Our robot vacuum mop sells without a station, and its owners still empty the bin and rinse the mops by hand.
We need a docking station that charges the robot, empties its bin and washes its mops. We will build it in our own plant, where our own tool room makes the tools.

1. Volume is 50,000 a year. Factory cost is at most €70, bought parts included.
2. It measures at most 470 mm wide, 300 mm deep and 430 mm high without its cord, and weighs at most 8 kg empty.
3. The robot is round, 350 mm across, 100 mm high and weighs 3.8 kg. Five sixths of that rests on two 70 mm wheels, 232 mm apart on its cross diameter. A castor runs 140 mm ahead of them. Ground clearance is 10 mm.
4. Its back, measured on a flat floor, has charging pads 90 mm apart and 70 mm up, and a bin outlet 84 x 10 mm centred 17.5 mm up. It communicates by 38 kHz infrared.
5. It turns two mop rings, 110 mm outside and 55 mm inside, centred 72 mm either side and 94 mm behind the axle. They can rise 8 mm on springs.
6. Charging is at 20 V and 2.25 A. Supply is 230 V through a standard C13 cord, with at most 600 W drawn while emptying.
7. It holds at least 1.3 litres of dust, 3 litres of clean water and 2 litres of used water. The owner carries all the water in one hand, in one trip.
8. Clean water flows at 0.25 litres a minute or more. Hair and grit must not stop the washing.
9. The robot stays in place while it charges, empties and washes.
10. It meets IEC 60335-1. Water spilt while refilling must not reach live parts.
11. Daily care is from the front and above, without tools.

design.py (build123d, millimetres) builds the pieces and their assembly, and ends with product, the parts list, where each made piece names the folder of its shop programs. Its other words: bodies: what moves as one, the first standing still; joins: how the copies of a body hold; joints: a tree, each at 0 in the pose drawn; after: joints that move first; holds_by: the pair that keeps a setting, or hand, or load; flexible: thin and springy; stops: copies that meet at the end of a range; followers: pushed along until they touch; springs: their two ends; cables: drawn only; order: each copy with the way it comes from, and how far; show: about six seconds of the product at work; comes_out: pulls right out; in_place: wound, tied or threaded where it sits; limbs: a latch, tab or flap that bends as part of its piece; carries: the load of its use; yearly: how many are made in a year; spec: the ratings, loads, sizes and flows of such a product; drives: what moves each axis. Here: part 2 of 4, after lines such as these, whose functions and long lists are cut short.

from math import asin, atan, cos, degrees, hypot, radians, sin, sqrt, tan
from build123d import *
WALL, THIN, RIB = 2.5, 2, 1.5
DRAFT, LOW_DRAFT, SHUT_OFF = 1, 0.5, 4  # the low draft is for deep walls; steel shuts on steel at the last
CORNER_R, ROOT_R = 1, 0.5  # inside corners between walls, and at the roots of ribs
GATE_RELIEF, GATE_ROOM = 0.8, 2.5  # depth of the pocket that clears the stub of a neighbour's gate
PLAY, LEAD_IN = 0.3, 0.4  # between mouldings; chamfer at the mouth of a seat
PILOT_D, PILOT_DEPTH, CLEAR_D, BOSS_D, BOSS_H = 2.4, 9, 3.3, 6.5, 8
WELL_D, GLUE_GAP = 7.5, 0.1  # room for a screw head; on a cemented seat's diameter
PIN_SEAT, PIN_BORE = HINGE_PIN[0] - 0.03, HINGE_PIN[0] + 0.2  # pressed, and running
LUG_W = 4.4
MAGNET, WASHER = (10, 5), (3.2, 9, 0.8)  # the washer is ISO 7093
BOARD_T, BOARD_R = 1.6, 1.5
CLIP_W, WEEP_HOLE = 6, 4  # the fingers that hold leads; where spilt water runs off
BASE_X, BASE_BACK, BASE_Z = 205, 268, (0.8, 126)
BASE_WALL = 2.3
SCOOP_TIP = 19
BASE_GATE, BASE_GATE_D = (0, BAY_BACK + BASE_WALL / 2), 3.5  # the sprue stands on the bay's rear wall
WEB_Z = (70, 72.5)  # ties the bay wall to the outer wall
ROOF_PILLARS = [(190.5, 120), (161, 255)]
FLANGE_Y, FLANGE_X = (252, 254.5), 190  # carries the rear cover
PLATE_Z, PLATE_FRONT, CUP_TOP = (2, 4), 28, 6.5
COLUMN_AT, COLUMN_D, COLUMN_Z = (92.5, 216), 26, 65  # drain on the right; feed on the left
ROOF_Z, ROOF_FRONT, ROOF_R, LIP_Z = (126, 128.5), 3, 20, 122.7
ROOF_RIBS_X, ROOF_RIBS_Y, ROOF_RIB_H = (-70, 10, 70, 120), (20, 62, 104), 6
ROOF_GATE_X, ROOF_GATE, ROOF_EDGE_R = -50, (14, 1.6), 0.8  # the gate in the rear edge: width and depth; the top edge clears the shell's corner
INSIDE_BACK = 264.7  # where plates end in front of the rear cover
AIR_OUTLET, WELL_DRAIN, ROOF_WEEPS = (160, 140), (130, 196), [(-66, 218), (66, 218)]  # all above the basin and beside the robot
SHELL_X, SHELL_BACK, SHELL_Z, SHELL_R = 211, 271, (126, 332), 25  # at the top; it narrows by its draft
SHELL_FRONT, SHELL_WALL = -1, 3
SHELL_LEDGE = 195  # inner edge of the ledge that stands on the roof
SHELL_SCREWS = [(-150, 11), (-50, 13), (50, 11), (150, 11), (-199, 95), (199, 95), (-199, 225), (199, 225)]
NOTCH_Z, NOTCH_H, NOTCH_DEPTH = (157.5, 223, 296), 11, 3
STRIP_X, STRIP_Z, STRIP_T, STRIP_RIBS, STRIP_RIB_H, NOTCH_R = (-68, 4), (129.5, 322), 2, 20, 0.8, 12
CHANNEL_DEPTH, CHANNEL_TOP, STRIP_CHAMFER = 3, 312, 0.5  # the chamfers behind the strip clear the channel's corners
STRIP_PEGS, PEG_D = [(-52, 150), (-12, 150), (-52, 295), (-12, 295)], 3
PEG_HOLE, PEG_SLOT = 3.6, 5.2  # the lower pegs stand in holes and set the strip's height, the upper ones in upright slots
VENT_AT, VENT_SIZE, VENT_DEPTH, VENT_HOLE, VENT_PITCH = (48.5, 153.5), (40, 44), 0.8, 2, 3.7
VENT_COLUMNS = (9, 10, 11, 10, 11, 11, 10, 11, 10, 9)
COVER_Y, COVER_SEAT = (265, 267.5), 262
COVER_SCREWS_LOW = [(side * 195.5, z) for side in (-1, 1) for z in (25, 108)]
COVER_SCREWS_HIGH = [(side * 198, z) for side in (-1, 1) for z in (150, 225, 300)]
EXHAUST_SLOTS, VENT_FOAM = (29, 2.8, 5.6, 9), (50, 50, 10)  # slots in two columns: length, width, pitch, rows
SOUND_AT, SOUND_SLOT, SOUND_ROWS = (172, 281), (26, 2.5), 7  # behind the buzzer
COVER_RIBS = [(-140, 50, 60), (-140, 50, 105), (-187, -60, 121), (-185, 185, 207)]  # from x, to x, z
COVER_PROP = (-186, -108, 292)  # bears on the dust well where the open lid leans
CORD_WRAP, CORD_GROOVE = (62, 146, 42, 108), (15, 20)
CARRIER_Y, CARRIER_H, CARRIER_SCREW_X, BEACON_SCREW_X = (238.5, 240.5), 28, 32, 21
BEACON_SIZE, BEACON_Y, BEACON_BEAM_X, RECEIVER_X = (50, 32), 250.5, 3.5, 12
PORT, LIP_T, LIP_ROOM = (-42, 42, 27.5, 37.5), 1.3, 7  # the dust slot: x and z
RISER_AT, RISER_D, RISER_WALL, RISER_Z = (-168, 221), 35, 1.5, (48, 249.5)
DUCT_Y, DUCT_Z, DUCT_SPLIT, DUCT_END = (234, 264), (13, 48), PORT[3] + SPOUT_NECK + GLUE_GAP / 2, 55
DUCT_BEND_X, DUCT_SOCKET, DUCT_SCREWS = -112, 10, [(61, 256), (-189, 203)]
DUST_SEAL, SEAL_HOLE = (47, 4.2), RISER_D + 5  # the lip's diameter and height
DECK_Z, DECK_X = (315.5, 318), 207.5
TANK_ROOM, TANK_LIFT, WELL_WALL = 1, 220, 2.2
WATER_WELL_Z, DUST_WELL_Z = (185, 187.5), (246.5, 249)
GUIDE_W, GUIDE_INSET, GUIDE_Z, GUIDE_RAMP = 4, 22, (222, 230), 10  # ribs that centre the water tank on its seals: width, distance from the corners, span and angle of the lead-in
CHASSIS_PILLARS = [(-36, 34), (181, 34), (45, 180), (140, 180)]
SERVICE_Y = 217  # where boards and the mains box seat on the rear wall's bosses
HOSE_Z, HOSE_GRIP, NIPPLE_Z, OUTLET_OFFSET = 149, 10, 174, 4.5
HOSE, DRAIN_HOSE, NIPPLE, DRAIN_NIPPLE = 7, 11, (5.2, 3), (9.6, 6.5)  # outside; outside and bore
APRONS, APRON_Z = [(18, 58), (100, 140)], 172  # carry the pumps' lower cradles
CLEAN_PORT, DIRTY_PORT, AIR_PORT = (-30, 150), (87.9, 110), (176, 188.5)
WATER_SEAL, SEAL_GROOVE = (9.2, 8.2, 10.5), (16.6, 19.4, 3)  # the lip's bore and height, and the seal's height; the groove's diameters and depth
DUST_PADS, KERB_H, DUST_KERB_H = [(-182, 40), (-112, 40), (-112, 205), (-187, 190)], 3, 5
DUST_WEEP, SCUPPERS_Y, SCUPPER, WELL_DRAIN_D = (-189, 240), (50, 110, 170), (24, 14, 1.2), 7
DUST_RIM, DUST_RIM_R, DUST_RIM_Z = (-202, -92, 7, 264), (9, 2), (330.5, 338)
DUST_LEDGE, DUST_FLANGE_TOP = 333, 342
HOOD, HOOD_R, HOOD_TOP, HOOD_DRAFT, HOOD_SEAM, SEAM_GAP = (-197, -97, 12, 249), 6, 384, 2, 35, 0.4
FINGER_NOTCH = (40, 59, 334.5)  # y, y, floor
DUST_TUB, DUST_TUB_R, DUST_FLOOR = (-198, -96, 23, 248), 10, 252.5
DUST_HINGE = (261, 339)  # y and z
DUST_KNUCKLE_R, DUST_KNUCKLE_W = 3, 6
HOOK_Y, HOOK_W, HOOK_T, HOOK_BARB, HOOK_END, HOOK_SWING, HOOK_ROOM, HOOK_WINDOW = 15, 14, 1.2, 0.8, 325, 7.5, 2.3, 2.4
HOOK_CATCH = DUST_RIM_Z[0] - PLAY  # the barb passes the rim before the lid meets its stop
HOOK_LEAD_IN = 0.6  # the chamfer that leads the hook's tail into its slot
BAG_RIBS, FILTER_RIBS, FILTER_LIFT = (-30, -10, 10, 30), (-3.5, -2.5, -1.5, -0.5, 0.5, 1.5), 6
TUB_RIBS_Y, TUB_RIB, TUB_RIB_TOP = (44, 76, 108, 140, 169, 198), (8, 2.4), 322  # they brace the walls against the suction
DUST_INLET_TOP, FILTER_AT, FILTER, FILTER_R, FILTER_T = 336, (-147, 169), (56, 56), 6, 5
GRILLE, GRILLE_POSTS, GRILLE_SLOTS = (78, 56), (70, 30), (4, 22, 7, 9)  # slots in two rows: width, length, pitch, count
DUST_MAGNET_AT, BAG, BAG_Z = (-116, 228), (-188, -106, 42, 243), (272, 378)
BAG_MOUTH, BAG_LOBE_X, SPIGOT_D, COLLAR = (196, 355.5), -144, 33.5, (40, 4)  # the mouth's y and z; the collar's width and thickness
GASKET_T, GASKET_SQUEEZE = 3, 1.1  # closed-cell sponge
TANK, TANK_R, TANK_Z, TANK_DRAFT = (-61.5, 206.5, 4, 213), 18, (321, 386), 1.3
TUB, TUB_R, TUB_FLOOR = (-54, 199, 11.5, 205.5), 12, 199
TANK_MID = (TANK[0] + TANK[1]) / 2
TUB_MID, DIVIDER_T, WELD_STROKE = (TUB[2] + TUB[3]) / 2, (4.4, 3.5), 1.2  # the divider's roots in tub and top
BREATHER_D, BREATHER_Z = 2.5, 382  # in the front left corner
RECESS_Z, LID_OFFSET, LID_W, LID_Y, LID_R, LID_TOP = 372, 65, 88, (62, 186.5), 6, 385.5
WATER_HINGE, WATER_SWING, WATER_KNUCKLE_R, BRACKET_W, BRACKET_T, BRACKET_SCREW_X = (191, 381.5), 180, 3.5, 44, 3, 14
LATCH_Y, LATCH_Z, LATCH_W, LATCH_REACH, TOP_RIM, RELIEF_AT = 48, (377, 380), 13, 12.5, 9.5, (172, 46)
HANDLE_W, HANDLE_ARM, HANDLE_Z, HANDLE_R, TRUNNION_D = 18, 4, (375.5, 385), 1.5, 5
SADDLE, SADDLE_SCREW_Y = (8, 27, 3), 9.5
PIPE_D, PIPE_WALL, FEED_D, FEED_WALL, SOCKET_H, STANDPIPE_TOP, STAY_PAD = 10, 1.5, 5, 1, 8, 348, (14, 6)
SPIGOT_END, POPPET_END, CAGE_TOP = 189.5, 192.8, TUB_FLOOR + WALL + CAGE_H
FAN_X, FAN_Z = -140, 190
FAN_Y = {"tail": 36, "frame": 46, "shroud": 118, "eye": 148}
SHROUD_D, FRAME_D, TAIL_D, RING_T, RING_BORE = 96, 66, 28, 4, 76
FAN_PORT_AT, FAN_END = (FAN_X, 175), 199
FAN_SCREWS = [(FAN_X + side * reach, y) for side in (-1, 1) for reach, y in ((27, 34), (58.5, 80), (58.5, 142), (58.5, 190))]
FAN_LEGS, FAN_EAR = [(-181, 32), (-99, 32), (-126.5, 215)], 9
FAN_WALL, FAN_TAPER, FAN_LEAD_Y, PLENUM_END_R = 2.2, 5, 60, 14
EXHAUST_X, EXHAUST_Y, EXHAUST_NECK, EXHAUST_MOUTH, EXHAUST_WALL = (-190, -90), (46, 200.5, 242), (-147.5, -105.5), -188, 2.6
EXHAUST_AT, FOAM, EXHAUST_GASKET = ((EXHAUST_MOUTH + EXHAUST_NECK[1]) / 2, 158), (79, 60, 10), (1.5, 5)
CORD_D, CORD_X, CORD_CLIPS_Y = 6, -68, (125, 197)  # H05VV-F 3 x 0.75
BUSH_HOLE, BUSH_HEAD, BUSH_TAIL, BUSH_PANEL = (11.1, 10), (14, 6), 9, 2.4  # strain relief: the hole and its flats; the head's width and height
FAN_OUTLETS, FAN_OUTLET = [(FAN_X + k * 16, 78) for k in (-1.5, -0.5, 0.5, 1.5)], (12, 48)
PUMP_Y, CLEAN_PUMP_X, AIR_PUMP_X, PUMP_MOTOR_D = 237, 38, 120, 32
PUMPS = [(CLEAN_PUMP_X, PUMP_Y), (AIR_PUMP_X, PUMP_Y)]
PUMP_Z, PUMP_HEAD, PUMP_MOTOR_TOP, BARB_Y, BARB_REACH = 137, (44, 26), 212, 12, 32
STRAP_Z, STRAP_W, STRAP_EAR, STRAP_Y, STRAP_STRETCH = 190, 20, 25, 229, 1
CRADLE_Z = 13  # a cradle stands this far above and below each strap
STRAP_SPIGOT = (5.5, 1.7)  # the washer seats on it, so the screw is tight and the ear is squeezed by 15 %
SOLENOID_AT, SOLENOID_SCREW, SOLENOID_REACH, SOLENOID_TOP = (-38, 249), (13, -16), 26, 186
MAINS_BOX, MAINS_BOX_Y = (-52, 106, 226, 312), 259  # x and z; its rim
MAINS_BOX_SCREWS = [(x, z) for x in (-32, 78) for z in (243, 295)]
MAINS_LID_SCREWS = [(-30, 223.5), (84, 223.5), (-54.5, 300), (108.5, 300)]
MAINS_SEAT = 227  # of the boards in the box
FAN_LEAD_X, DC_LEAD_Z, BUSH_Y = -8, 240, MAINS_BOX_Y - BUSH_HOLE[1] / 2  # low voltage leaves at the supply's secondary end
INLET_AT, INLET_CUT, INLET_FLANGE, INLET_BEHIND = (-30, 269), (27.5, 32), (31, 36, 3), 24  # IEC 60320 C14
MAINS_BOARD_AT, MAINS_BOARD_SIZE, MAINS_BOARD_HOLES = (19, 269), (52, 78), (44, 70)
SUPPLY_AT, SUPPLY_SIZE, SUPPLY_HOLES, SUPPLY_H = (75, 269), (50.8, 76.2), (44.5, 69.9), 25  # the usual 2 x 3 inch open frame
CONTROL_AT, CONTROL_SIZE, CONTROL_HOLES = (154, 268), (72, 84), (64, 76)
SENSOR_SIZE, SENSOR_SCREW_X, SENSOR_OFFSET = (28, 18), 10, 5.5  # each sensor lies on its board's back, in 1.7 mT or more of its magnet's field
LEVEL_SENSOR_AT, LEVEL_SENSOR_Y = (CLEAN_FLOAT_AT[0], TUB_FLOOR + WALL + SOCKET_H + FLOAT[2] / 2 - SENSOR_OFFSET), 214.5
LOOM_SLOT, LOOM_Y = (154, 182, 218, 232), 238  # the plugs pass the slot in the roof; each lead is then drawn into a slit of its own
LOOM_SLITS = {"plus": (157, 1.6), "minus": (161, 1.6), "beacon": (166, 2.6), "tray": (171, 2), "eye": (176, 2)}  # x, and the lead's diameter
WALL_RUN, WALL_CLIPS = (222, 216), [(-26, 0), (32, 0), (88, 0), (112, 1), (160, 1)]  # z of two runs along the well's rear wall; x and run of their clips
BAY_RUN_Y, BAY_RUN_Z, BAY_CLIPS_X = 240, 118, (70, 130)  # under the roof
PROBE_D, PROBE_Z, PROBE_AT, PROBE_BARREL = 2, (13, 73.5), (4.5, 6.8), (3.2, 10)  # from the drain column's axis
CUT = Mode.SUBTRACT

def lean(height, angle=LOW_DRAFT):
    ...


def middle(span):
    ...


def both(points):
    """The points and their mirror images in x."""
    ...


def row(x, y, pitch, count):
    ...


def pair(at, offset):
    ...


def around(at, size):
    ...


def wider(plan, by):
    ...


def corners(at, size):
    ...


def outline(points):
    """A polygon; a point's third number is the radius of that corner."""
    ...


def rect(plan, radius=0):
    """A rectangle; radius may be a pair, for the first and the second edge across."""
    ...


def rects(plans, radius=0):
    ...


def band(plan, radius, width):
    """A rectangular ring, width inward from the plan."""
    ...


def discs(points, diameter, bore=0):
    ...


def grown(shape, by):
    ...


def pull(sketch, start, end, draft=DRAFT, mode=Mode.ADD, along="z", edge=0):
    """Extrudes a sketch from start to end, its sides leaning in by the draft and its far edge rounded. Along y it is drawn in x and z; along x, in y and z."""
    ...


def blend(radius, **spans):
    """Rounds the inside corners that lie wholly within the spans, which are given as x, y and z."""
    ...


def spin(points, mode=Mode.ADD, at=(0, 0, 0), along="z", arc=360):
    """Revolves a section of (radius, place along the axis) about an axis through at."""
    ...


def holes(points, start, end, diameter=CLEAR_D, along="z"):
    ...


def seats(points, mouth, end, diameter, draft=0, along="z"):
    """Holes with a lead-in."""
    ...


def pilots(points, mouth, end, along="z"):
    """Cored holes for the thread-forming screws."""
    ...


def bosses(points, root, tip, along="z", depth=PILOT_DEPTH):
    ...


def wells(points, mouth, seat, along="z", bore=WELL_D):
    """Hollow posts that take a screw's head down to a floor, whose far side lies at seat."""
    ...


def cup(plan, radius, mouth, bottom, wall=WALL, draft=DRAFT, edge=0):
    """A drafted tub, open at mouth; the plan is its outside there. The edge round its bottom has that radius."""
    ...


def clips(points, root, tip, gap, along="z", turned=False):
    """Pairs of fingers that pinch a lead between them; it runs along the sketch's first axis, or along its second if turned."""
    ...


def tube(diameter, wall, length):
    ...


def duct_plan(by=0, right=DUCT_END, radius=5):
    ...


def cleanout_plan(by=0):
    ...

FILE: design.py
def make_duct_cover():
    with BuildPart() as cover:
        pull(duct_plan(), DUCT_SPLIT, DUCT_Z[1])
        pull(duct_plan(-THIN), DUCT_SPLIT, DUCT_Z[1] - THIN, DRAFT, CUT, edge=CORNER_R)
        tongue = duct_plan(-1.05) - duct_plan(-THIN) - rect((PORT[0] - THIN, PORT[1] + THIN, DUCT_Y[0], middle(DUCT_Y)))
        pull(tongue, DUCT_SPLIT, DUCT_SPLIT - RIB, 0)  # locates the cover for welding, flush with the duct's inside
        pull(discs([RISER_AT], RISER_D + 2 * THIN), DUCT_Z[1], DUCT_Z[1] + DUCT_SOCKET)
        seats([RISER_AT], DUCT_Z[1] + DUCT_SOCKET, DUCT_Z[1], RISER_D + 0.25, LOW_DRAFT)
        holes([RISER_AT], DUCT_Z[1] - THIN, DUCT_Z[1], RISER_D - 2 * RISER_WALL)
    return cover.part


def make_duct_plug():
    """Pulled out by its tab from under the station, it opens the duct from the port to the riser's foot; suction draws it tight."""
    under, inside = DUCT_Z[0], DUCT_Z[0] + THIN
    with BuildPart() as plug:
        pull(cleanout_plan(THIN), under, under - THIN, 0)
        pull(cleanout_plan(0.2), under, inside, 0)
        pull(cleanout_plan(0.6), inside, inside + 1, 30)
        pull(cleanout_plan(-WALL), under - THIN, inside - RIB, 0, CUT)
        pull(rect(around(RISER_AT, (16, WALL))), inside - RIB, PLATE_Z[1])
    return plug.part


def make_riser():
    return tube(RISER_D, RISER_WALL, RISER_Z[1] - RISER_Z[0])


def make_roof():
    plan = rect((-BASE_X, BASE_X, ROOF_FRONT, INSIDE_BACK), (ROOF_R, 1))
    top, columns = ROOF_Z[1], both([COLUMN_AT])
    with BuildPart() as roof:
        pull(plan, *ROOF_Z, 0, edge=ROOF_EDGE_R)
        pull(discs([BASE_GATE], BASE_GATE_D + 2 * GATE_ROOM), ROOF_Z[0], ROOF_Z[0] + GATE_RELIEF, 30, CUT)
        pull((plan - grown(plan, -WALL)) & rect((-BASE_X, BASE_X, 0, SCOOP_TIP - PLAY)), ROOF_Z[0], LIP_Z)
        # ribs under the tanks
        pull(rects([(-186 if y < EXHAUST_Y[0] else EXHAUST_X[1] + 4, 186, y, y + RIB + 0.3) for y in ROOF_RIBS_Y]), top, top + ROOF_RIB_H)
        pull(rects([(x, x + RIB + 0.3, ROOF_RIBS_Y[0] + 0.5, 196) for x in ROOF_RIBS_X]), top, top + ROOF_RIB_H - 0.5)
        bosses(CHASSIS_PILLARS + FAN_LEGS + solenoid_screws(), top, top + BOSS_H)
        pull(discs(PUMPS, 30, 26.4), top, PUMP_Z - 0.2)  # the pumps can't slip down
        # the feed and the drain column hang into the bay
        pull(discs(columns, COLUMN_D), ROOF_Z[0], COLUMN_Z, LOW_DRAFT)
        blend(CORNER_R, y=(COLUMN_AT[1] - COLUMN_D, COLUMN_AT[1] + COLUMN_D), z=(COLUMN_Z, ROOF_Z[0]))
        pull(discs(columns, COLUMN_D - 2 * THIN), top, COLUMN_Z + THIN, LOW_DRAFT, CUT, edge=CORNER_R)
        pull(discs(probe_places(), 5.6), COLUMN_Z + THIN, PROBE_Z[1])
        for at, pipe in zip(columns, (FEED_D, PIPE_D)):
            pull(discs([at], pipe + 2 * RIB + 0.4), COLUMN_Z + THIN, COLUMN_Z + BOSS_H)
            seats([at], COLUMN_Z + BOSS_H, COLUMN_Z, pipe + GLUE_GAP)
        holes(probe_places(), COLUMN_Z, PROBE_Z[1], PROBE_D + GLUE_GAP)
        wells(both(ROOF_PILLARS), top, WEB_Z[1])
        holes(SHELL_SCREWS, *ROOF_Z)
        holes([RISER_AT], *ROOF_Z, RISER_D + 1)
        # the air pump's exhaust, the water well's drain and whatever is spilt all fall into the basin
        pull(discs([AIR_OUTLET], NIPPLE[0]), top, top + HOSE_GRIP + 1, LOW_DRAFT)
        pull(discs([AIR_OUTLET], NIPPLE[1] + 0.1), top + HOSE_GRIP + 1, ROOF_Z[0], LOW_DRAFT, CUT)
        seats([WELL_DRAIN], top, ROOF_Z[0], WELL_DRAIN_D + 2 * THIN)
        holes(ROOF_WEEPS, *ROOF_Z, WEEP_HOLE)
        # slits and clips for the leads
        slits = [(x - lead / 2, x + lead / 2, LOOM_SLOT[3] - 3, LOOM_Y + 2) for x, lead in LOOM_SLITS.values()]
        pull(rect(LOOM_SLOT, 1.5) + rects(slits), *ROOF_Z, 0, CUT)
        clips([(x, BAY_RUN_Y) for x in BAY_CLIPS_X], ROOF_Z[0], BAY_RUN_Z - 7, 2.4)
    return roof.part


def solenoid_screws():
    return [(SOLENOID_AT[0] + side * SOLENOID_SCREW[0], SOLENOID_AT[1] + SOLENOID_SCREW[1]) for side in (-1, 1)]


def probe_places():
    return pair((COLUMN_AT[0], COLUMN_AT[1] + PROBE_AT[1]), PROBE_AT[0])


# The shell
def shell_plan(inset=0, back=SHELL_BACK + 20):
    return rect((inset - SHELL_X, SHELL_X - inset, SHELL_FRONT + inset, back), (SHELL_R - inset, 0))


def vent_holes():
    first = VENT_AT[0] - VENT_PITCH * (len(VENT_COLUMNS) - 1) / 2
    return [(first + i * VENT_PITCH, VENT_AT[1] + (k - (count - 1) / 2) * VENT_PITCH) for i, count in enumerate(VENT_COLUMNS) for k in range(count)]


def shell_skin(z):
    """How far the shell's face has drawn in at that height."""
    return lean(SHELL_Z[1] - z)


def front_place():
    """Turns what is drawn upright on the shell's front into the lean of that face."""
    return Pos(0, SHELL_FRONT, SHELL_Z[1]) * Rot(LOW_DRAFT, 0, 0) * Pos(0, 0, -SHELL_Z[1])


def strip_channel():
    """The room of the strip and its pegs."""
    with BuildSketch(mode=Mode.PRIVATE) as sockets:
        add(discs(STRIP_PEGS[:2], PEG_HOLE))
        with Locations(*STRIP_PEGS[2:]):
            SlotOverall(PEG_SLOT, PEG_HOLE, rotation=90)
    with BuildPart(mode=Mode.PRIVATE) as channel:
        pull(rect((*STRIP_X, ROOF_Z[1] - 0.5, SHELL_Z[1] + 1)), -1, CHANNEL_DEPTH, LOW_DRAFT, along="y")
        fillet(channel.edges().group_by(Axis.Y)[-1].filter_by(Axis.Z), CORNER_R)
        pull(sockets.sketch, 0, CHANNEL_DEPTH + WALL + 0.5, 0, along="y")
    return front_place() * channel.part


def make_shell():
    bottom, top = SHELL_Z
    ledge = ROOF_Z[1] + WALL
    left, right = STRIP_X
    vent_x = shell_skin(VENT_AT[1]) - SHELL_X
    behind = SHELL_X - SHELL_WALL + 0.5
    with BuildPart(mode=Mode.PRIVATE) as backing:
        foot = WALL + lean(CHANNEL_TOP - ledge, DRAFT)
        pull(outline([(left - foot, ledge - THIN), (right + foot, ledge - THIN), (right + WALL, CHANNEL_TOP), (left - WALL, CHANNEL_TOP)]), WALL - 0.5, CHANNEL_DEPTH + WALL, 20, along="y")
    with BuildPart() as shell:
        pull(shell_plan(), top, bottom, LOW_DRAFT)
        chamfer([e for e in shell.edges().group_by(Axis.Z)[0] if e.center().Y < SHELL_BACK], 1.5)
        pull(shell_plan(SHELL_WALL, SHELL_BACK + 30), top, ledge, LOW_DRAFT, CUT, edge=CORNER_R)
        pull(rect((-BASE_X - PLAY, BASE_X + PLAY, ROOF_FRONT - PLAY, SHELL_BACK + 30), (ROOF_R + PLAY, 0)), bottom, ROOF_Z[1], 0, CUT, edge=CORNER_R)
        pull(rect((-SHELL_LEDGE, SHELL_LEDGE, 17, SHELL_BACK + 30), (8, 0)), ROOF_Z[1], ledge, 0, CUT)
        pull(rect((-SHELL_X - 1, SHELL_X + 1, SHELL_BACK, SHELL_BACK + 30)), bottom, top, 0, CUT)
        pull(discs(SHELL_SCREWS, BOSS_D), ledge, ROOF_Z[1] + BOSS_H, LOW_DRAFT)
        pilots(SHELL_SCREWS, ROOF_Z[1], ROOF_Z[1] + BOSS_H)
        # rear flanges, their bosses, and the notches in the rear edges
        rise = lean(DECK_Z[0] - ledge)
        for side in (-1, 1):
            flange = [(FLANGE_Y[0] - 0.4, ledge), (FLANGE_Y[1] - 0.4, ledge), (FLANGE_Y[1] - 0.4 + rise, DECK_Z[0]), (FLANGE_Y[0] - 0.4 + rise, DECK_Z[0])]
            pull(outline(flange), side * (SHELL_X - SHELL_WALL + 0.3), side * FLANGE_X, 0, along="x")
        for y in FLANGE_Y:
            blend(CORNER_R, y=(y - 0.5, y + rise), z=(ledge, DECK_Z[0]))
        pull(outline(both([(FLANGE_X + 1, ledge - WALL)]) + both([(FLANGE_X + 3, top)])[::-1]), FLANGE_Y[0] - 2, FLANGE_Y[1] + 3, 0, CUT, "y")
        pull(outline(both([(behind - shell_skin(bottom), bottom)]) + both([(behind, top + 1)])[::-1]), SHELL_BACK, FLANGE_Y[1] + rise, 2 * DRAFT, CUT, "y")
        bosses(COVER_SCREWS_HIGH, FLANGE_Y[1] - 0.6, COVER_SEAT, "y", 8.2)
        pull(rects([(-SHELL_X - 1, SHELL_X + 1, z - NOTCH_H / 2, z + NOTCH_H / 2) for z in NOTCH_Z]), SHELL_BACK, SHELL_BACK - NOTCH_DEPTH, 5, CUT, "y")
        # the strip's channel, and the rounded notch above it
        add(front_place() * backing.part)
        blend(CORNER_R, x=(left - 2 * foot, right + 2 * foot), y=(0, 2 * CHANNEL_DEPTH + WALL), z=(ledge, top))
        add(strip_channel(), mode=CUT)
        notch = [(left - NOTCH_R - 2, top + 1), (left - NOTCH_R - 2, top), (left - 0.2, top, NOTCH_R), (left, CHANNEL_TOP), (right, CHANNEL_TOP),
                 (right + 0.2, top, NOTCH_R), (right + NOTCH_R + 2, top), (right + NOTCH_R + 2, top + 1)]
        pull(outline(notch), SHELL_FRONT - 1, ROOF_FRONT + 3, 0, CUT, "y")
        # the vent
        pull(rect(around(VENT_AT, VENT_SIZE), 4), vent_x - 0.5, vent_x + VENT_DEPTH, 20, CUT, "x")
        holes(vent_holes(), vent_x - 1, vent_x + SHELL_WALL + 1, VENT_HOLE, "x")
    return shell.part


def make_strip():
    left, right = STRIP_X[0] + PLAY, STRIP_X[1] - PLAY
    pitch, valley, heel = (right - left) / STRIP_RIBS, CHANNEL_DEPTH - STRIP_T, CHANNEL_DEPTH - STRIP_CHAMFER
    with BuildPart() as strip:
        with BuildSketch(Plane.XY.offset(STRIP_Z[0])):
            with BuildLine():
                Polyline((left, valley), (left, heel), (left + STRIP_CHAMFER, CHANNEL_DEPTH), (right - STRIP_CHAMFER, CHANNEL_DEPTH), (right, heel), (right, valley))
                for k in range(STRIP_RIBS):
                    x = left + k * pitch
                    ThreePointArc((x, valley), (x + pitch / 2, valley - STRIP_RIB_H), (x + pitch, valley))
            make_face()
        extrude(amount=STRIP_Z[1] - STRIP_Z[0])
        pull(discs(STRIP_PEGS, PEG_D), CHANNEL_DEPTH, CHANNEL_DEPTH + THIN + 0.5, along="y")
    return strip.part


def foam_pad(size):
    with BuildPart() as foam:
        pull(rect(around((0, 0), size), 2), 0, size[2], 0)
    return foam.part


def make_vent_foam():
    """The cabinet breathes through it."""
    return foam_pad(VENT_FOAM)


def make_exhaust_foam():
    """Fills the exhaust duct's mouth, behind the rear cover's slots."""
    return foam_pad(FOAM)


def make_rear_cover():
    inner, outer = COVER_Y
    low, high = BASE_X - BASE_WALL - 1, SHELL_X - SHELL_WALL - PLAY
    side = [(low, BASE_Z[0], 1), (low - 0.1, BASE_Z[1] + PLAY), (high - shell_skin(BASE_Z[1]), BASE_Z[1] + PLAY), (high, SHELL_Z[1], 1)]
    length, width, pitch, count = EXHAUST_SLOTS
    (groove, depth), wrap = CORD_GROOVE, wider(CORD_WRAP, THIN)
    with BuildPart() as cover:
        pull(outline(side + [(-p[0], *p[1:]) for p in side[::-1]]), inner, outer, 0, along="y")
        pull(rects([(left, right, z, z + RIB) for left, right, z in COVER_RIBS]), inner, inner - 3, along="y")
        pull(rect((*COVER_PROP[:2], COVER_PROP[2], COVER_PROP[2] + RIB)), inner, DUST_WELL[3] + WELL_WALL - lean(DECK_Z[1] - COVER_PROP[2] - RIB, DRAFT), LOW_DRAFT, along="y")
        blend(ROOT_R, y=(inner, inner))
        pull(rect(wider(around((ROOF_GATE_X, ROOF_Z[0] + ROOF_GATE[1] / 2), ROOF_GATE), GATE_ROOM), 2), inner, inner + GATE_RELIEF, 30, CUT, "y")
        wells(COVER_SCREWS_LOW + COVER_SCREWS_HIGH, outer, COVER_SEAT, "y")
        # spare cord is wound into a groove round an island
        pull(band(wrap, 26, groove + 2 * THIN), inner, outer - depth - THIN, along="y", edge=CORNER_R + THIN)
        pull(band(CORD_WRAP, 24, groove), outer, outer - depth, DRAFT, CUT, "y")
        blend(CORNER_R, x=wrap[:2], z=wrap[2:])
        pull(rects([around((x, z + (k - (count - 1) / 2) * pitch), (length, width)) for x, z in pair(EXHAUST_AT, (length + pitch) / 2) for k in range(count)], 1), inner, outer, 0, CUT, "y")
        pull(rects([around((SOUND_AT[0], SOUND_AT[1] + (k - (SOUND_ROWS - 1) / 2) * pitch), SOUND_SLOT) for k in range(SOUND_ROWS)], 1), inner, outer, 0, CUT, "y")
        pull(rect(wider(around(INLET_AT, INLET_FLANGE), 2), 3), inner, outer, 0, CUT, "y")
    return cover.part


# The chassis: a deck with two tank wells; the water well's rear wall carries pumps and boards
DUST_WELL = wider(DUST_TUB, TANK_ROOM - 0.2)


def water_ports():
    return [CLEAN_PORT, DIRTY_PORT, AIR_PORT]


def clean_outlet():
    return CLEAN_PORT[0], CLEAN_PORT[1] + OUTLET_OFFSET


def strap_screws():
    return pair((CLEAN_PUMP_X, STRAP_Z), STRAP_EAR) + pair((AIR_PUMP_X, STRAP_Z), STRAP_EAR)


def tank_guides():
    """Two ribs on each wall of the water well leave the tub PLAY at its foot; it meets them before its spigots meet the seals."""
    left, right, front, back = TUB
    wall, (shoulder, top) = wider(TUB, TANK_ROOM + WELL_WALL / 2), GUIDE_Z
    face = PLAY - lean(TANK_Z[0] - shoulder, DRAFT)
    ribs = [(x - GUIDE_W / 2, x + GUIDE_W / 2, *wall[2:]) for x in (left + GUIDE_INSET, right - GUIDE_INSET)]
    ribs += [(*wall[:2], y - GUIDE_W / 2, y + GUIDE_W / 2) for y in (front + GUIDE_INSET, back - GUIDE_INSET)]
    with BuildPart(mode=Mode.PRIVATE) as guides:
        pull(rects(ribs), WATER_WELL_Z[1], top)
        pull(rect(wall), DECK_Z[1], WATER_WELL_Z[1], DRAFT, Mode.INTERSECT)
        pull(rect(wider(TUB, face)), shoulder, WATER_WELL_Z[1], DRAFT, CUT)
        pull(rect(wider(TUB, face)), shoulder, top, -GUIDE_RAMP, CUT)
    return guides.part


def make_chassis():
    wall, top = WELL_WALL, DECK_Z[1]
    water, dust = wider(TUB, TANK_ROOM), DUST_WELL
    under, floor = WATER_WELL_Z
    apron = water[3] + wall - lean(top - under, DRAFT)
    root, (inner, outer, depth) = apron - 1, SEAL_GROOVE
    with BuildPart() as chassis:
        pull(rect((-DECK_X, DECK_X, ROOF_FRONT, INSIDE_BACK), (ROOF_R + 1, 1)), *DECK_Z, 0)
        pull(rect((WALL - DECK_X, DECK_X - WALL, INSIDE_BACK - THIN, INSIDE_BACK)), top, top + KERB_H)  # keeps spilt water off the electrics
        pull(rect(wider(water, wall), TUB_R + TANK_ROOM + wall), top, under)
        pull(rect(wider(dust, wall), DUST_TUB_R + TANK_ROOM + wall), top, DUST_WELL_Z[0], edge=CORNER_R + wall)
        pull(rect(wider(dust, wall), DUST_TUB_R + TANK_ROOM + wall), top, top + DUST_KERB_H)  # keeps spilt water from the dust well
        blend(CORNER_R)
        pull(outline([(apron + 4, DECK_Z[0]), (INSIDE_BACK, DECK_Z[0]), (INSIDE_BACK, DECK_Z[0] + 0.6)]), dust[1] + 5, DECK_X, 0, CUT, "x")
        pull(rects([(*span, apron - WALL, apron) for span in APRONS]), under, APRON_Z, LOW_DRAFT)
        # on the rear wall: clips for the leads, bosses and the pumps' cradles
        clips([(x, WALL_RUN[run]) for x, run in WALL_CLIPS], root, SERVICE_Y - 1, 1.8, "y")
        bosses(MAINS_BOX_SCREWS + corners(CONTROL_AT, CONTROL_HOLES), root, SERVICE_Y, "y", 8.5)
        bosses(pair(LEVEL_SENSOR_AT, SENSOR_SCREW_X), root, LEVEL_SENSOR_Y, "y", 8.5)
        pull(discs(strap_screws(), BOSS_D + THIN), root, STRAP_Y, LOW_DRAFT, along="y")
        pull(discs(strap_screws(), STRAP_SPIGOT[0]), STRAP_Y, STRAP_Y + STRAP_SPIGOT[1], along="y")
        pilots(strap_screws(), STRAP_Y + STRAP_SPIGOT[1], root + 4, "y")
        with BuildPart():
            pull(rects([around((x, STRAP_Z + side * CRADLE_Z), (PUMP_MOTOR_D + 4, wall)) for x, _ in PUMPS for side in (-1, 1)]), root, PUMP_Y - 5, LOW_DRAFT, along="y")
            holes(PUMPS, PUMP_Z, PUMP_MOTOR_TOP, PUMP_MOTOR_D)
        for z in (STRAP_Z - CRADLE_Z, STRAP_Z + CRADLE_Z):
            blend(CORNER_R, y=(root, apron + 1), z=(z - wall, z + wall))
        pull(rect(water, TUB_R + TANK_ROOM), top, floor, DRAFT, CUT, edge=CORNER_R)
        add(tank_guides())
        pull(rect(wider(dust, lean(DUST_KERB_H, DRAFT)), DUST_TUB_R + TANK_ROOM), top + DUST_KERB_H, DUST_WELL_Z[1], DRAFT, CUT, edge=CORNER_R)
        wells(CHASSIS_PILLARS, floor, ROOF_Z[1] + BOSS_H)
        blend(CORNER_R, y=(ROOF_FRONT, water[3] - wall), z=(under, under))
        # spilt water is kept from the screws, and led under the tank's flange into the water well, which drains into the basin
        pull(discs(CHASSIS_PILLARS, WELL_D + 2 * RIB, WELL_D), floor, floor + KERB_H, 0)
        pull(rects([around((water[0] - SCUPPER[0] / 4, y), SCUPPER) for y in SCUPPERS_Y], 2), top, top - SCUPPER[2], 10, CUT)
        pull(discs([WELL_DRAIN], WELL_DRAIN_D + 2 * THIN), under, ROOF_Z[0] - 1, LOW_DRAFT)
        pull(discs([WELL_DRAIN], WELL_DRAIN_D), floor, ROOF_Z[0] - 1, LOW_DRAFT, CUT)
        # water ports: two collars round each seal's foot, a hose nipple below, and the pin that opens the tank's valve
        pull(discs(water_ports(), outer + 2 * RIB), floor, floor + depth, 0)
        blend(ROOT_R, z=(floor, floor))
        seats(water_ports(), floor + depth, floor, outer)
        pull(discs(water_ports(), inner, inner - 2.6), floor, floor + depth, 0)
        pull(discs([CLEAN_PORT], 3), floor, POPPET_END)
        for places, (outside, bore) in (([clean_outlet(), AIR_PORT], NIPPLE), ([DIRTY_PORT], DRAIN_NIPPLE)):
            pull(discs(places, outside), under, NIPPLE_Z, LOW_DRAFT)
            holes(places, NIPPLE_Z, floor, bore)
        # dust well: holes for its two seals, a weep hole far behind the fan, pads that the tank stands on, bosses for its sensor
        holes([RISER_AT, FAN_PORT_AT], *DUST_WELL_Z, SEAL_HOLE)
        holes([DUST_WEEP], *DUST_WELL_Z, WEEP_HOLE)
        pull(discs(DUST_PADS, 8, 5), DUST_WELL_Z[1], DUST_FLOOR, 0)
        bosses(pair(DUST_MAGNET_AT, SENSOR_SCREW_X), DUST_WELL_Z[0], DUST_WELL_Z[0] - BOSS_H, depth=8.8)
    return chassis.part


def make_dust_seal():
    """Origin on the well's floor: the sleeve is squeezed between pipe and hole; the tank's own weight bends the lip."""
    pipe, bore, end = RISER_D / 2, RISER_D / 2 - RISER_WALL, RISER_Z[1] - DUST_WELL_Z[1]
    sleeve, lip, top = SEAL_HOLE / 2 + 0.25, DUST_SEAL[0] / 2, DUST_SEAL[1]
    with BuildPart() as seal:
        spin([(pipe + 0.5, -3.5), (pipe + 2, -3.5), (sleeve, -2.7), (sleeve, 1), (lip, top - 0.6), (lip - 0.3, top), (lip - 1, top),
              (sleeve - 1, end + 1), (bore, end + 1), (bore, end), (pipe - 0.5, end), (pipe - 0.5, -2.2)])
    return seal.part


def make_water_seal():
    """Its foot is squeezed in the groove; its lip grips the tank's spigot before the tank's valve lifts, and follows it off centre."""
    inner, outer = SEAL_GROOVE[0] / 2 - 0.1, SEAL_GROOVE[1] / 2 + 0.2
    lip, edge, top = WATER_SEAL[0] / 2, *WATER_SEAL[1:]
    with BuildPart() as seal:
        spin([(inner, 0), (outer, 0), (outer, top, 0.5), (inner - 0.2, top), (lip, edge + 0.3), (lip, edge - 0.2), (lip + 0.6, edge - 0.4), (inner, top - 1)])
    return seal.part


def make_pump_strap():
    """Origin on the pump's axis; the ears lie toward -y."""
    inner, foot = PUMP_MOTOR_D / 2 - STRAP_STRETCH, STRAP_Y - PUMP_Y
    outer, tip = inner + WALL, STRAP_EAR + 7
    side = [(tip, foot), (tip, foot + THIN), (outer, foot + THIN, 1), (outer, outer, outer - 0.1)]
    with BuildPart() as strap:
        pull(outline(side + [(-p[0], *p[1:]) for p in side[::-1]]), -STRAP_W / 2, STRAP_W / 2, 0)
        pull(rect((-inner, inner, foot - 1, inner), (0, inner - 0.1)), -STRAP_W / 2, STRAP_W / 2, 0, CUT)
        holes(pair((0, 0), STRAP_EAR), foot, foot + THIN, STRAP_SPIGOT[0] + PLAY, "y")
    return strap.part


# The fan's housing and mounts
def fan_section(wall, way):
    """Radius and y of the housing's inside, moved out by wall; its end walls are coned, for draft. Below the axis the inlet room narrows to let the exhaust pass."""
    neck, drum = TAIL_D / 2 + RING_T + wall, SHROUD_D / 2 + RING_T + wall
    tail, shoulder, end = FAN_Y["tail"] - RING_T - wall, FAN_Y["frame"] - 4 - wall, FAN_END - FAN_WALL + wall
    seat, throat, tip = FAN_Y["eye"] + RING_T + wall, RING_BORE / 2 + 0.6 * wall, PLENUM_END_R + 0.6 * wall
    inlet = [(drum, end - lean(drum, FAN_TAPER), 1 + wall)] if way > 0 else [(drum, seat + lean(1, FAN_TAPER)), (throat, seat + lean(drum + 1 - throat, FAN_TAPER)), (tip, end - lean(tip, FAN_TAPER))]
    return [(0, tail), (neck, tail + lean(neck, FAN_TAPER), 1 + wall), (neck, shoulder, 1), (drum, shoulder + lean(drum - neck, FAN_TAPER), 2 + wall), *inlet, (0, end)]


def exhaust_corners(by=0, back=INSIDE_BACK):
    """The exhaust duct in plan: under the fan, through a neck beside the riser, and out to the rear cover."""
    (left, right), (front, neck, mouth), (near, far) = EXHAUST_X, EXHAUST_Y, EXHAUST_NECK
    out, into = 5 + by, 4 - by
    return [(EXHAUST_MOUTH - by, back), (EXHAUST_MOUTH - by, mouth - by, out), (near - by, mouth - by, into), (near - by, neck + by, into), (left - by, neck + by, out),
            (left - by, front - by, out), (right + by, front - by, out), (right + by, neck + by, out), (far + by, neck + by, into), (far + by, back)]


def exhaust_gasket_corners():
    reach, width = EXHAUST_GASKET
    return exhaust_corners(reach) + exhaust_corners(reach - width)[::-1]


def make_exhaust_gasket():
    with BuildPart() as gasket:
        pull(outline(exhaust_gasket_corners()), 0, GASKET_T, 0)
    return gasket.part

def bush_hole(at):
    """Round, with two flats."""
    return discs([at], BUSH_HOLE[0]) & rect(around(at, (BUSH_HOLE[0] + 1, BUSH_HOLE[1])))


def fan_half(way):
    """way: 1 above the motor's axis, -1 below."""
    axis, drum = (FAN_X, 0, FAN_Z), SHROUD_D / 2 + RING_T
    seat, cone, face = FAN_Y["eye"] + RING_T, lean(drum + 1 - RING_BORE / 2, FAN_TAPER), FAN_Z + way * WALL
    flange = rect((FAN_X - drum - 5, FAN_X + drum + 5, FAN_Y["frame"] - 8, FAN_END + 3), 5) + rect((FAN_X - 32, FAN_X + 32, FAN_Y["tail"] - 9, FAN_Y["frame"]), 4) + rects([around(at, (FAN_EAR, FAN_EAR)) for at in FAN_SCREWS], 2)
    flange -= rect((FAN_X + drum + 1, CORD_X, FAN_LEAD_Y - BUSH_HEAD[0] / 2 - 1, FAN_LEAD_Y + BUSH_HEAD[0] / 2 + 1))
    if way < 0:
        flange += rects([(x - 7, x + 7, y - 7, y + 16) for x, y in FAN_LEGS[:2]], 3)
        flange += rects([(FAN_X + drum, CORD_X + CORD_D, y - CLIP_W / 2 - 1, y + CLIP_W / 2 + 1) for y in CORD_CLIPS_Y], 1)
    with BuildPart() as half:
        spin(fan_section(FAN_WALL, way), at=axis, along="y")
        pull(rect(around((FAN_X, FAN_END / 2), (3 * drum, 2 * FAN_END))), FAN_Z, FAN_Z - way * 2 * drum, 0, CUT)
        pull(flange, FAN_Z, face, 0)
        if way > 0:
            pull(discs([FAN_PORT_AT], RISER_D + 0.3), FAN_Z + drum - 5, RISER_Z[1], LOW_DRAFT)
        else:
            with BuildPart():  # the exhaust duct stands on the roof and keeps the motor's air from the electrics
                edge = ROOF_Z[1] + GASKET_T - GASKET_SQUEEZE
                pull(outline(exhaust_corners()), FAN_Z, edge, LOW_DRAFT)
                pull(outline(exhaust_corners(-EXHAUST_WALL, INSIDE_BACK + 2)), face, edge, -LOW_DRAFT, CUT)
        with BuildPart(mode=CUT):
            spin(fan_section(0, way), at=axis, along="y")
            if way > 0:
                spin([(RING_BORE / 2, seat + cone), (drum + 1, seat), (drum + 1, seat + 2 * cone + RIB), (RING_BORE / 2, seat + cone + RIB)], CUT, axis, "y")  # the inlet ring seals on this wall
        pull(bush_hole((FAN_LEAD_Y, FAN_Z)), FAN_X + drum - 1, FAN_X + drum + 6, 0, CUT, "x")
    return half.part


def make_fan_housing():
    half = fan_half(-1)
    with BuildPart() as housing:
        add(half)
        pull(discs(FAN_SCREWS, BOSS_D), FAN_Z - WALL, FAN_Z - BOSS_H, LOW_DRAFT)
        pilots(FAN_SCREWS, FAN_Z, FAN_Z - BOSS_H)
        wells(FAN_LEGS, FAN_Z, ROOF_Z[1] + BOSS_H)
        pull(rects([around(at, FAN_OUTLET) for at in FAN_OUTLETS], 4), ROOF_Z[1], FAN_Z, 0, CUT)
        clips([(CORD_X, y) for y in CORD_CLIPS_Y], FAN_Z, FAN_Z + CORD_D + 3, CORD_D - 0.2, turned=True)
    return housing.part


def make_fan_cover():
    half = fan_half(1)
    with BuildPart() as cover:
        add(half)
        holes(FAN_SCREWS, FAN_Z, FAN_Z + WALL)
        pull(discs([FAN_PORT_AT], RISER_D - 2 * RISER_WALL), FAN_Z + 40, RISER_Z[1], LOW_DRAFT, CUT)
        pull(rects([around(at, (RIB, 31.6)) for at in pair(FAN_PORT_AT, 5.25)]), RISER_Z[1], RISER_Z[1] - 4)  # keeps fingers from the impeller
    return cover.part


def make_inlet_ring():
    """Round the fan's shroud, whose face lies on z = 0."""
    seat = SHROUD_D / 2
    with BuildPart() as ring:
        spin([(RING_BORE / 2, 0), (RING_BORE / 2, -RING_T - 1.7, 0.5), (seat + RING_T + 0.5, -RING_T - 0.4, 1.5), (seat + RING_T + 0.5, 12, 1), (seat + 0.5, 12), (seat, 11), (seat, 0)])
    return ring.part


def make_tail_ring():
    """Round the motor's rear bearing boss, whose end lies on z = 0."""
    seat = TAIL_D / 2
    with BuildPart() as ring:
        spin([(6, 0), (6, RING_T - 0.2), (seat + RING_T + 0.5, RING_T - 1.3, 1.5), (seat + RING_T + 0.5, -7, 0.8), (seat + 0.5, -7), (seat, -6), (seat, 0)])
    return ring.part


# The mains box
def mains_lid_plan():
    return rect(MAINS_BOX, 4) + rects([around(at, (7, 7)) for at in MAINS_LID_SCREWS], 1.5)


def bush_notches(width, length):
    """Where the fan's cord and the low-voltage cord leave; the lid shuts their bushes in."""
    return rects([around((FAN_LEAD_X, MAINS_BOX[2]), (width, length)), around((MAINS_BOX[1], DC_LEAD_Z), (length, width))])


def bush_seats(length):
    """The notches in the box's rim, with leaning sides."""
    with BuildPart(mode=Mode.PRIVATE) as notches:
        pull(bush_notches(BUSH_HOLE[0] + lean(BUSH_HOLE[1], SHUT_OFF), length), MAINS_BOX_Y, MAINS_BOX_Y - BUSH_HOLE[1], SHUT_OFF, along="y")
    return notches.part


def make_mains_box():
    with BuildPart() as box:
        pull(rect(MAINS_BOX, 4), MAINS_BOX_Y, SERVICE_Y, along="y")
        pull(rects([around(at, (7, 7)) for at in MAINS_LID_SCREWS], 1.5), MAINS_BOX_Y, MAINS_BOX_Y - BOSS_H, along="y")
        pull(rect(wider(MAINS_BOX, -THIN), 2), MAINS_BOX_Y, SERVICE_Y + THIN, DRAFT, CUT, "y", CORNER_R)
        pilots(MAINS_LID_SCREWS, MAINS_BOX_Y, MAINS_BOX_Y - BOSS_H, "y")
        holes(MAINS_BOX_SCREWS, SERVICE_Y, SERVICE_Y + THIN, along="y")
        bosses(corners(MAINS_BOARD_AT, MAINS_BOARD_HOLES) + corners(SUPPLY_AT, SUPPLY_HOLES), SERVICE_Y + THIN, MAINS_SEAT, "y", 8.7)
        add(bush_seats(4 * THIN), mode=CUT)
    return box.part


def make_mains_lid():
    inner, outer = MAINS_BOX_Y, MAINS_BOX_Y + THIN
    with BuildPart() as lid:
        pull(mains_lid_plan(), inner, outer, 0, along="y")
        pull(band(wider(MAINS_BOX, -THIN - PLAY), 2.5, RIB) - bush_notches(BUSH_HEAD[0], 10), inner, inner - THIN, 0, along="y")
        holes(MAINS_LID_SCREWS, inner, outer, along="y")
        pull(rect(around(INLET_AT, INLET_CUT), 2), inner, outer, 0, CUT, "y")
        pull(rects([around((SUPPLY_AT[0] + k * 5, SUPPLY_AT[1] + side * 24), (2, 18)) for k in range(-3, 4) for side in (-1, 1)], 0.8), inner, outer, 0, CUT, "y")
    return lid.part


def bare_board(size, screws):
    with BuildPart() as board:
        pull(rect(around((0, 0), size), BOARD_R), 0, BOARD_T, 0)
        holes(screws, 0, BOARD_T, 3.2)
    return board.part


def make_control_board():
    return bare_board(CONTROL_SIZE, corners((0, 0), CONTROL_HOLES))


def make_mains_board():
    return bare_board(MAINS_BOARD_SIZE, corners((0, 0), MAINS_BOARD_HOLES))


def make_beacon_board():
    return bare_board(BEACON_SIZE, pair((0, 0), BEACON_SCREW_X))


def make_sensor_board():
    return bare_board(SENSOR_SIZE, pair((0, 0), SENSOR_SCREW_X))


# The dust tank
DUST_MID = middle(DUST_RIM)


def nose_cut():
    """Side view of all that lies behind the seam between nose and hood."""
    end, low, high = HOOD_SEAM - SEAM_GAP, DUST_FLANGE_TOP - 1, HOOD_TOP + 1
    return outline([(end, low), (INSIDE_BACK, low), (INSIDE_BACK, high), (end + lean(high - low, HOOD_DRAFT), high)])


def dust_swing():
    """The lid folds right back, until the top of its hood lies on the rear cover."""
    ahead, above = DUST_HINGE[0] - HOOD[3] + lean(HOOD_TOP - DUST_FLANGE_TOP, HOOD_DRAFT), HOOD_TOP - DUST_HINGE[1]
    return round(180 + degrees(atan(ahead / above) - asin((COVER_Y[1] - DUST_HINGE[0]) / hypot(ahead, above))), 1)


def filter_plan(by=0):
    return rect(wider(around(FILTER_AT, FILTER), by), FILTER_R + by)


def finger_notch():
    """Through both sides of the rim."""
    near, far, floor = FINGER_NOTCH
    return outline([(near, DUST_RIM_Z[1]), (near + 2, floor), (far - 2, floor), (far, DUST_RIM_Z[1])])


def hinge_notch():
    """Through the rim's back, between the lugs."""
    left, right, floor, top = DUST_RIM[0] + LUG_W, DUST_RIM[1] - LUG_W, DUST_LEDGE + RIB, DUST_RIM_Z[1]
    flare = lean(top - floor, SHUT_OFF)
    return outline([(left, top), (left + flare, floor), (right - flare, floor), (right, top)])


def make_dust_tank():
    left, right, _, back = DUST_RIM
    floor, bore = DUST_FLOOR + THIN, RISER_D - 2 * RISER_WALL
    y, z = DUST_HINGE
    hook_back, (wall_left, wall_right, *_) = HOOK_Y + HOOK_T + HOOK_ROOM, wider(DUST_TUB, -RIB)
    slot = (DUST_MID - HOOK_W / 2 - 1, DUST_MID + HOOK_W / 2 + 1, HOOK_Y - 0.1, hook_back)
    frames = [(at - TUB_RIB[1] / 2, at + TUB_RIB[1] / 2) for at in TUB_RIBS_Y]
    with BuildPart() as tank:
        pull(rect(DUST_RIM, DUST_RIM_R), *DUST_RIM_Z[::-1], LOW_DRAFT)
        pull(rect(wider(DUST_RIM, -THIN), (DUST_RIM_R[0] - THIN, RIB)), DUST_RIM_Z[1], DUST_LEDGE, DRAFT, CUT, edge=ROOT_R)
        cup(DUST_TUB, DUST_TUB_R, DUST_LEDGE, DUST_FLOOR, THIN, edge=THIN)
        blend(CORNER_R)
        # frames round floor and walls, and ribs that keep the bag off the floor
        with BuildPart():
            pull(rects([(wall_left, wall_right, *span) for span in frames]), floor, TUB_RIB_TOP, LOW_DRAFT)
            pull(rect((wall_left + TUB_RIB[0], wall_right - TUB_RIB[0], *DUST_TUB[2:])), floor + FILTER_LIFT, TUB_RIB_TOP, -LOW_DRAFT, CUT)
            pull(rect(wider(DUST_TUB, -THIN / 2), DUST_TUB_R), DUST_LEDGE, DUST_FLOOR, DRAFT, Mode.INTERSECT)
        ribs = [(DUST_MID + x - 0.9, DUST_MID + x + 0.9, DUST_TUB[2] + 12, FILTER_AT[1] - FILTER[1] / 2 - 5) for x in BAG_RIBS]
        pull(rects(ribs + [(x - 0.9, x + 0.9, BAG_MOUTH[0] + 8, BAG[3] - 3) for x in (BAG_LOBE_X + 6, BAG_LOBE_X + 16)]), floor, BAG_Z[0])
        blend(ROOT_R)
        pull(finger_notch(), left - 1, right + 1, 0, CUT, "x")
        # hinge lugs, the slot for the lid's hook, and a rib that keeps a finger from bending the hook too far
        pull(hinge_notch(), y, back + 1, 0, CUT, "y")
        lug = outline([(y - DUST_KNUCKLE_R - 0.1, DUST_LEDGE), (back - 0.05, DUST_LEDGE), (back - 0.15, DUST_FLANGE_TOP, 2.7), (y - DUST_KNUCKLE_R, DUST_FLANGE_TOP, 2.7)])
        for outer, way in ((left, 1), (right, -1)):
            with BuildPart():
                pull(lug, outer, outer + way * (LUG_W + 1), 0, along="x")
                pull(rect((*sorted((outer + way * 0.05, outer + way * LUG_W)), y - 5, back + 2)), DUST_LEDGE, DUST_FLANGE_TOP + 1, LOW_DRAFT, Mode.INTERSECT)
        holes([DUST_HINGE], left, right, PIN_SEAT, "x")
        pull(rect(slot), DUST_RIM_Z[0], DUST_LEDGE, 0, CUT)
        pull(rect(wider(slot, HOOK_LEAD_IN)), DUST_LEDGE, DUST_LEDGE - 1.5 * HOOK_LEAD_IN, 45, CUT)
        pull(rect((DUST_MID - 1, DUST_MID + 1, hook_back + 0.2, DUST_TUB[2] + 1)), DUST_RIM_Z[0], HOOK_END - 1)
        # inlet pipe; outlet screen, and the frame, ledge and ribs that carry the filter; posts for the grille
        pull(filter_plan(-0.6), floor, floor + FILTER_LIFT, 0, CUT)
        pull(discs([RISER_AT], RISER_D + 1), floor, DUST_INLET_TOP, LOW_DRAFT)
        inlet = around(RISER_AT, (RISER_D + 2, RISER_D + 2))
        blend(CORNER_R, x=inlet[:2], y=inlet[2:], z=(floor, floor))
        pull(discs([RISER_AT], bore), DUST_FLOOR, DUST_INLET_TOP, LOW_DRAFT, CUT)
        bars = rects([around((FAN_PORT_AT[0] + k * 6.5, FAN_PORT_AT[1] - 3), (RIB, 40)) for k in FILTER_RIBS])
        pull(discs([FAN_PORT_AT], bore) - bars, DUST_FLOOR, floor, 0, CUT)
        pull(filter_plan(RIB) - filter_plan(-0.6), floor, floor + FILTER_LIFT + FILTER_T)
        with BuildPart():
            pull(filter_plan(), floor, floor + FILTER_LIFT)
            pull(filter_plan(-THIN), floor + FILTER_LIFT, floor, DRAFT, CUT, edge=CORNER_R)
        pull(bars, floor, floor + FILTER_LIFT)
        pull(discs(corners(FILTER_AT, GRILLE_POSTS), 7.4, 4), floor, BAG_Z[0] - THIN, LOW_DRAFT)
        pull(discs([DUST_MAGNET_AT], MAGNET[0] + 2 * RIB), floor, floor + MAGNET[1], 0)
        seats([DUST_MAGNET_AT], floor + MAGNET[1], floor, MAGNET[0] + GLUE_GAP)
    return tank.part


def make_filter_grille():
    """Holds the bag 6.5 above the filter, so that the fan draws on the room all round the bag."""
    width, length, pitch, count = GRILLE_SLOTS
    under, (x, y) = BAG_Z[0] - THIN, FILTER_AT
    with BuildPart() as grille:
        pull(rect(around(FILTER_AT, GRILLE), 4), under, BAG_Z[0], 0)
        slots = [at for side in (-1, 1) for at in row(x - pitch * (count - 1) / 2, y + side * (length + 3) / 2, pitch, count)]
        pull(rects([around(at, (width, length)) for at in slots], 1.5), under, BAG_Z[0], 0, CUT)
        pull(discs(corners(FILTER_AT, GRILLE_POSTS), 3.8), under, under - BOSS_H)
    return grille.part


def dust_elbow_cores():
    """Sections of the upright and of the level bore."""
    seat = (RISER_D + 1 + GLUE_GAP) / 2 - lean(DUST_INLET_TOP - DUST_FLOOR - THIN)
    bore, top, reach = SPIGOT_D / 2 - THIN, BAG_MOUTH[1] - DUST_INLET_TOP + SPIGOT_D / 2 - THIN, BAG_MOUTH[0] - RISER_AT[1]
    return ([(0, -SOCKET_H), (seat + lean(SOCKET_H), -SOCKET_H), (seat, 0), (bore + 0.9, 0), (bore + 0.5, top + 0.5, 12), (0, top + 1)],
            [(0, reach), (bore + 0.1, reach), (bore - 0.2, 0), (0, 0)])


def make_dust_elbow():
    """Leads the dust into the bag's back, close under its top; origin on the inlet pipe's end."""
    (upright, level), axis, radius = dust_elbow_cores(), (0, 0, BAG_MOUTH[1] - DUST_INLET_TOP), SPIGOT_D / 2
    hub, top, reach = upright[1][0] + THIN, axis[2] + radius, level[0][1]
    with BuildPart() as elbow:
        spin([(0, -SOCKET_H), (hub, -SOCKET_H), (hub, 0.5), (radius + 0.9, 2), (radius + 0.5, top + 0.5, 14), (0, top + 1)])
        spin([(0, 0), (radius, 0), (radius, reach + 1), (radius - 0.6, reach), (0, reach)], at=axis, along="y")
        spin(upright, CUT)
        spin(level, CUT, axis, "y")
    return elbow.part


def hook_face():
    """The snap hook from the front: it narrows from its root to its tail."""
    root, half = DUST_FLANGE_TOP - THIN, HOOK_W / 2
    tail = half - lean(root - HOOK_END, SHUT_OFF)
    return outline([(DUST_MID - half, root), (DUST_MID - tail, HOOK_END), (DUST_MID + tail, HOOK_END), (DUST_MID + half, root)])


def make_dust_lid():
    left, right, front, back = DUST_RIM
    y, z = DUST_HINGE
    under, end = DUST_FLANGE_TOP - THIN, y - DUST_KNUCKLE_R - 0.9
    hook = (DUST_MID - HOOK_W / 2, DUST_MID + HOOK_W / 2)
    spine, barb, catch = HOOK_Y + HOOK_T, HOOK_Y - HOOK_BARB, HOOK_CATCH
    with BuildPart() as lid:
        pull(rect((left, right, front, end), (DUST_RIM_R[0], 0.5)), DUST_RIM_Z[1], DUST_FLANGE_TOP)
        pull(rect((left + THIN, right - THIN, front + THIN, end + 1), (DUST_RIM_R[0] - THIN, 0)), DUST_RIM_Z[1], under, DRAFT, CUT)
        pull(rect((*HOOD[:2], HOOD_SEAM, HOOD[3]), (0, HOOD_R)), DUST_FLANGE_TOP, HOOD_TOP, HOOD_DRAFT)
        pull(band(wider(DUST_TUB, 0.8), DUST_TUB_R + 0.8, RIB + 0.3), under + 1, DUST_LEDGE + GASKET_T - GASKET_SQUEEZE)
        blend(ROOT_R)
        pull(rect(wider((*HOOD[:2], HOOD_SEAM, HOOD[3]), -THIN), (THIN + 1, HOOD_R + THIN)), under - ROOT_R, HOOD_TOP - THIN, HOOD_DRAFT, CUT, edge=CORNER_R)
        pull(rect((HOOD[0] + 4, HOOD[1] - 4, HOOD_SEAM - 12, HOOD_SEAM - 12 + RIB)), DUST_FLANGE_TOP, DUST_FLANGE_TOP + 2)
        # knuckles on gussets
        inner, radius = (left + LUG_W + PLAY, right - LUG_W - PLAY), DUST_KNUCKLE_R - 0.1
        knuckle = outline([(HOOD[3], under), (y - 1, z - radius + 0.3), (y, z), (y, under + 1), (HOOD[3], under + 1)]) + discs([DUST_HINGE], 2 * radius)
        pull(rect((*inner, end - 1, y)), under, DUST_FLANGE_TOP, 0)
        for start, way in zip(inner, (1, -1)):
            pull(knuckle, start, start + way * DUST_KNUCKLE_W, 0, along="x")
            holes([DUST_HINGE], start, start + way * DUST_KNUCKLE_W, PIN_BORE, "x")
        # snap hook, with a window over its barb; with the tank lifted, a finger under the rim presses its tail to free the lid
        pull(rect((*hook, HOOK_Y - HOOK_WINDOW, HOOK_Y + 0.1)), under, DUST_FLANGE_TOP, 0, CUT)
        with BuildPart():
            pull(outline([(spine + 0.2, under), (spine, HOOK_END), (HOOK_Y + 0.4, HOOK_END), (barb, catch - 1), (barb, catch - 0.1), (HOOK_Y, catch), (HOOK_Y + 0.1, under)]), *hook, 0, along="x")
            pull(hook_face(), front, HOOD_SEAM, 0, Mode.INTERSECT, "y")
    return lid.part


def make_dust_nose():
    """The hood's front end: it covers the window of the hook."""
    with BuildPart() as nose:
        cup(HOOD, HOOD_R, DUST_FLANGE_TOP, HOOD_TOP, THIN, HOOD_DRAFT)
        blend(CORNER_R)
        pull(nose_cut(), HOOD[0] - 1, HOOD[1] + 1, 0, CUT, "x")
    return nose.part


# The water tank: clean water on the left, dirty on the right
LID_X = (TANK_MID - LID_OFFSET, TANK_MID + LID_OFFSET)


def lid_plan(x=0):
    return x - LID_W / 2, x + LID_W / 2, *LID_Y


RECESS = wider(TANK, -TOP_RIM)
HANDLE_PLAN = (RECESS[0] + 1, RECESS[1] - 1, RECESS[2] + 1, TUB_MID + TRUNNION_D)
HANDLE_PIVOT = (TUB_MID, middle(HANDLE_Z))
SADDLES = pair((TANK_MID, TUB_MID), HANDLE_PLAN[1] - TANK_MID - HANDLE_ARM - 0.4 - SADDLE[0] / 2)


def handle_screws():
    return [(x, y + side * SADDLE_SCREW_Y) for x, y in SADDLES for side in (-1, 1)]


def handle_swing():
    """It folds right back, until the rounded edge of its bar lies on the lids."""
    ahead, above = TUB_MID - HANDLE_PLAN[2] - HANDLE_W + HANDLE_R, HANDLE_Z[1] - HANDLE_PIVOT[1] - HANDLE_R
    return round(180 - degrees(atan(above / ahead) + asin((LID_TOP - HANDLE_PIVOT[1] + HANDLE_R) / hypot(ahead, above))), 1)


def breather_place():
    """On the top's front left corner, z pointing out."""
    way = Vector(-1, -1, 0).normalized()
    return Plane(Vector(TANK[0] + TANK_R, TANK[2] + TANK_R, BREATHER_Z) + way * (TANK_R - lean(BREATHER_Z - TANK_Z[0], TANK_DRAFT)), z_dir=way).location


def bracket_screws():
    return [(x + side * BRACKET_SCREW_X, WATER_HINGE[0]) for x in LID_X for side in (-1, 1)]
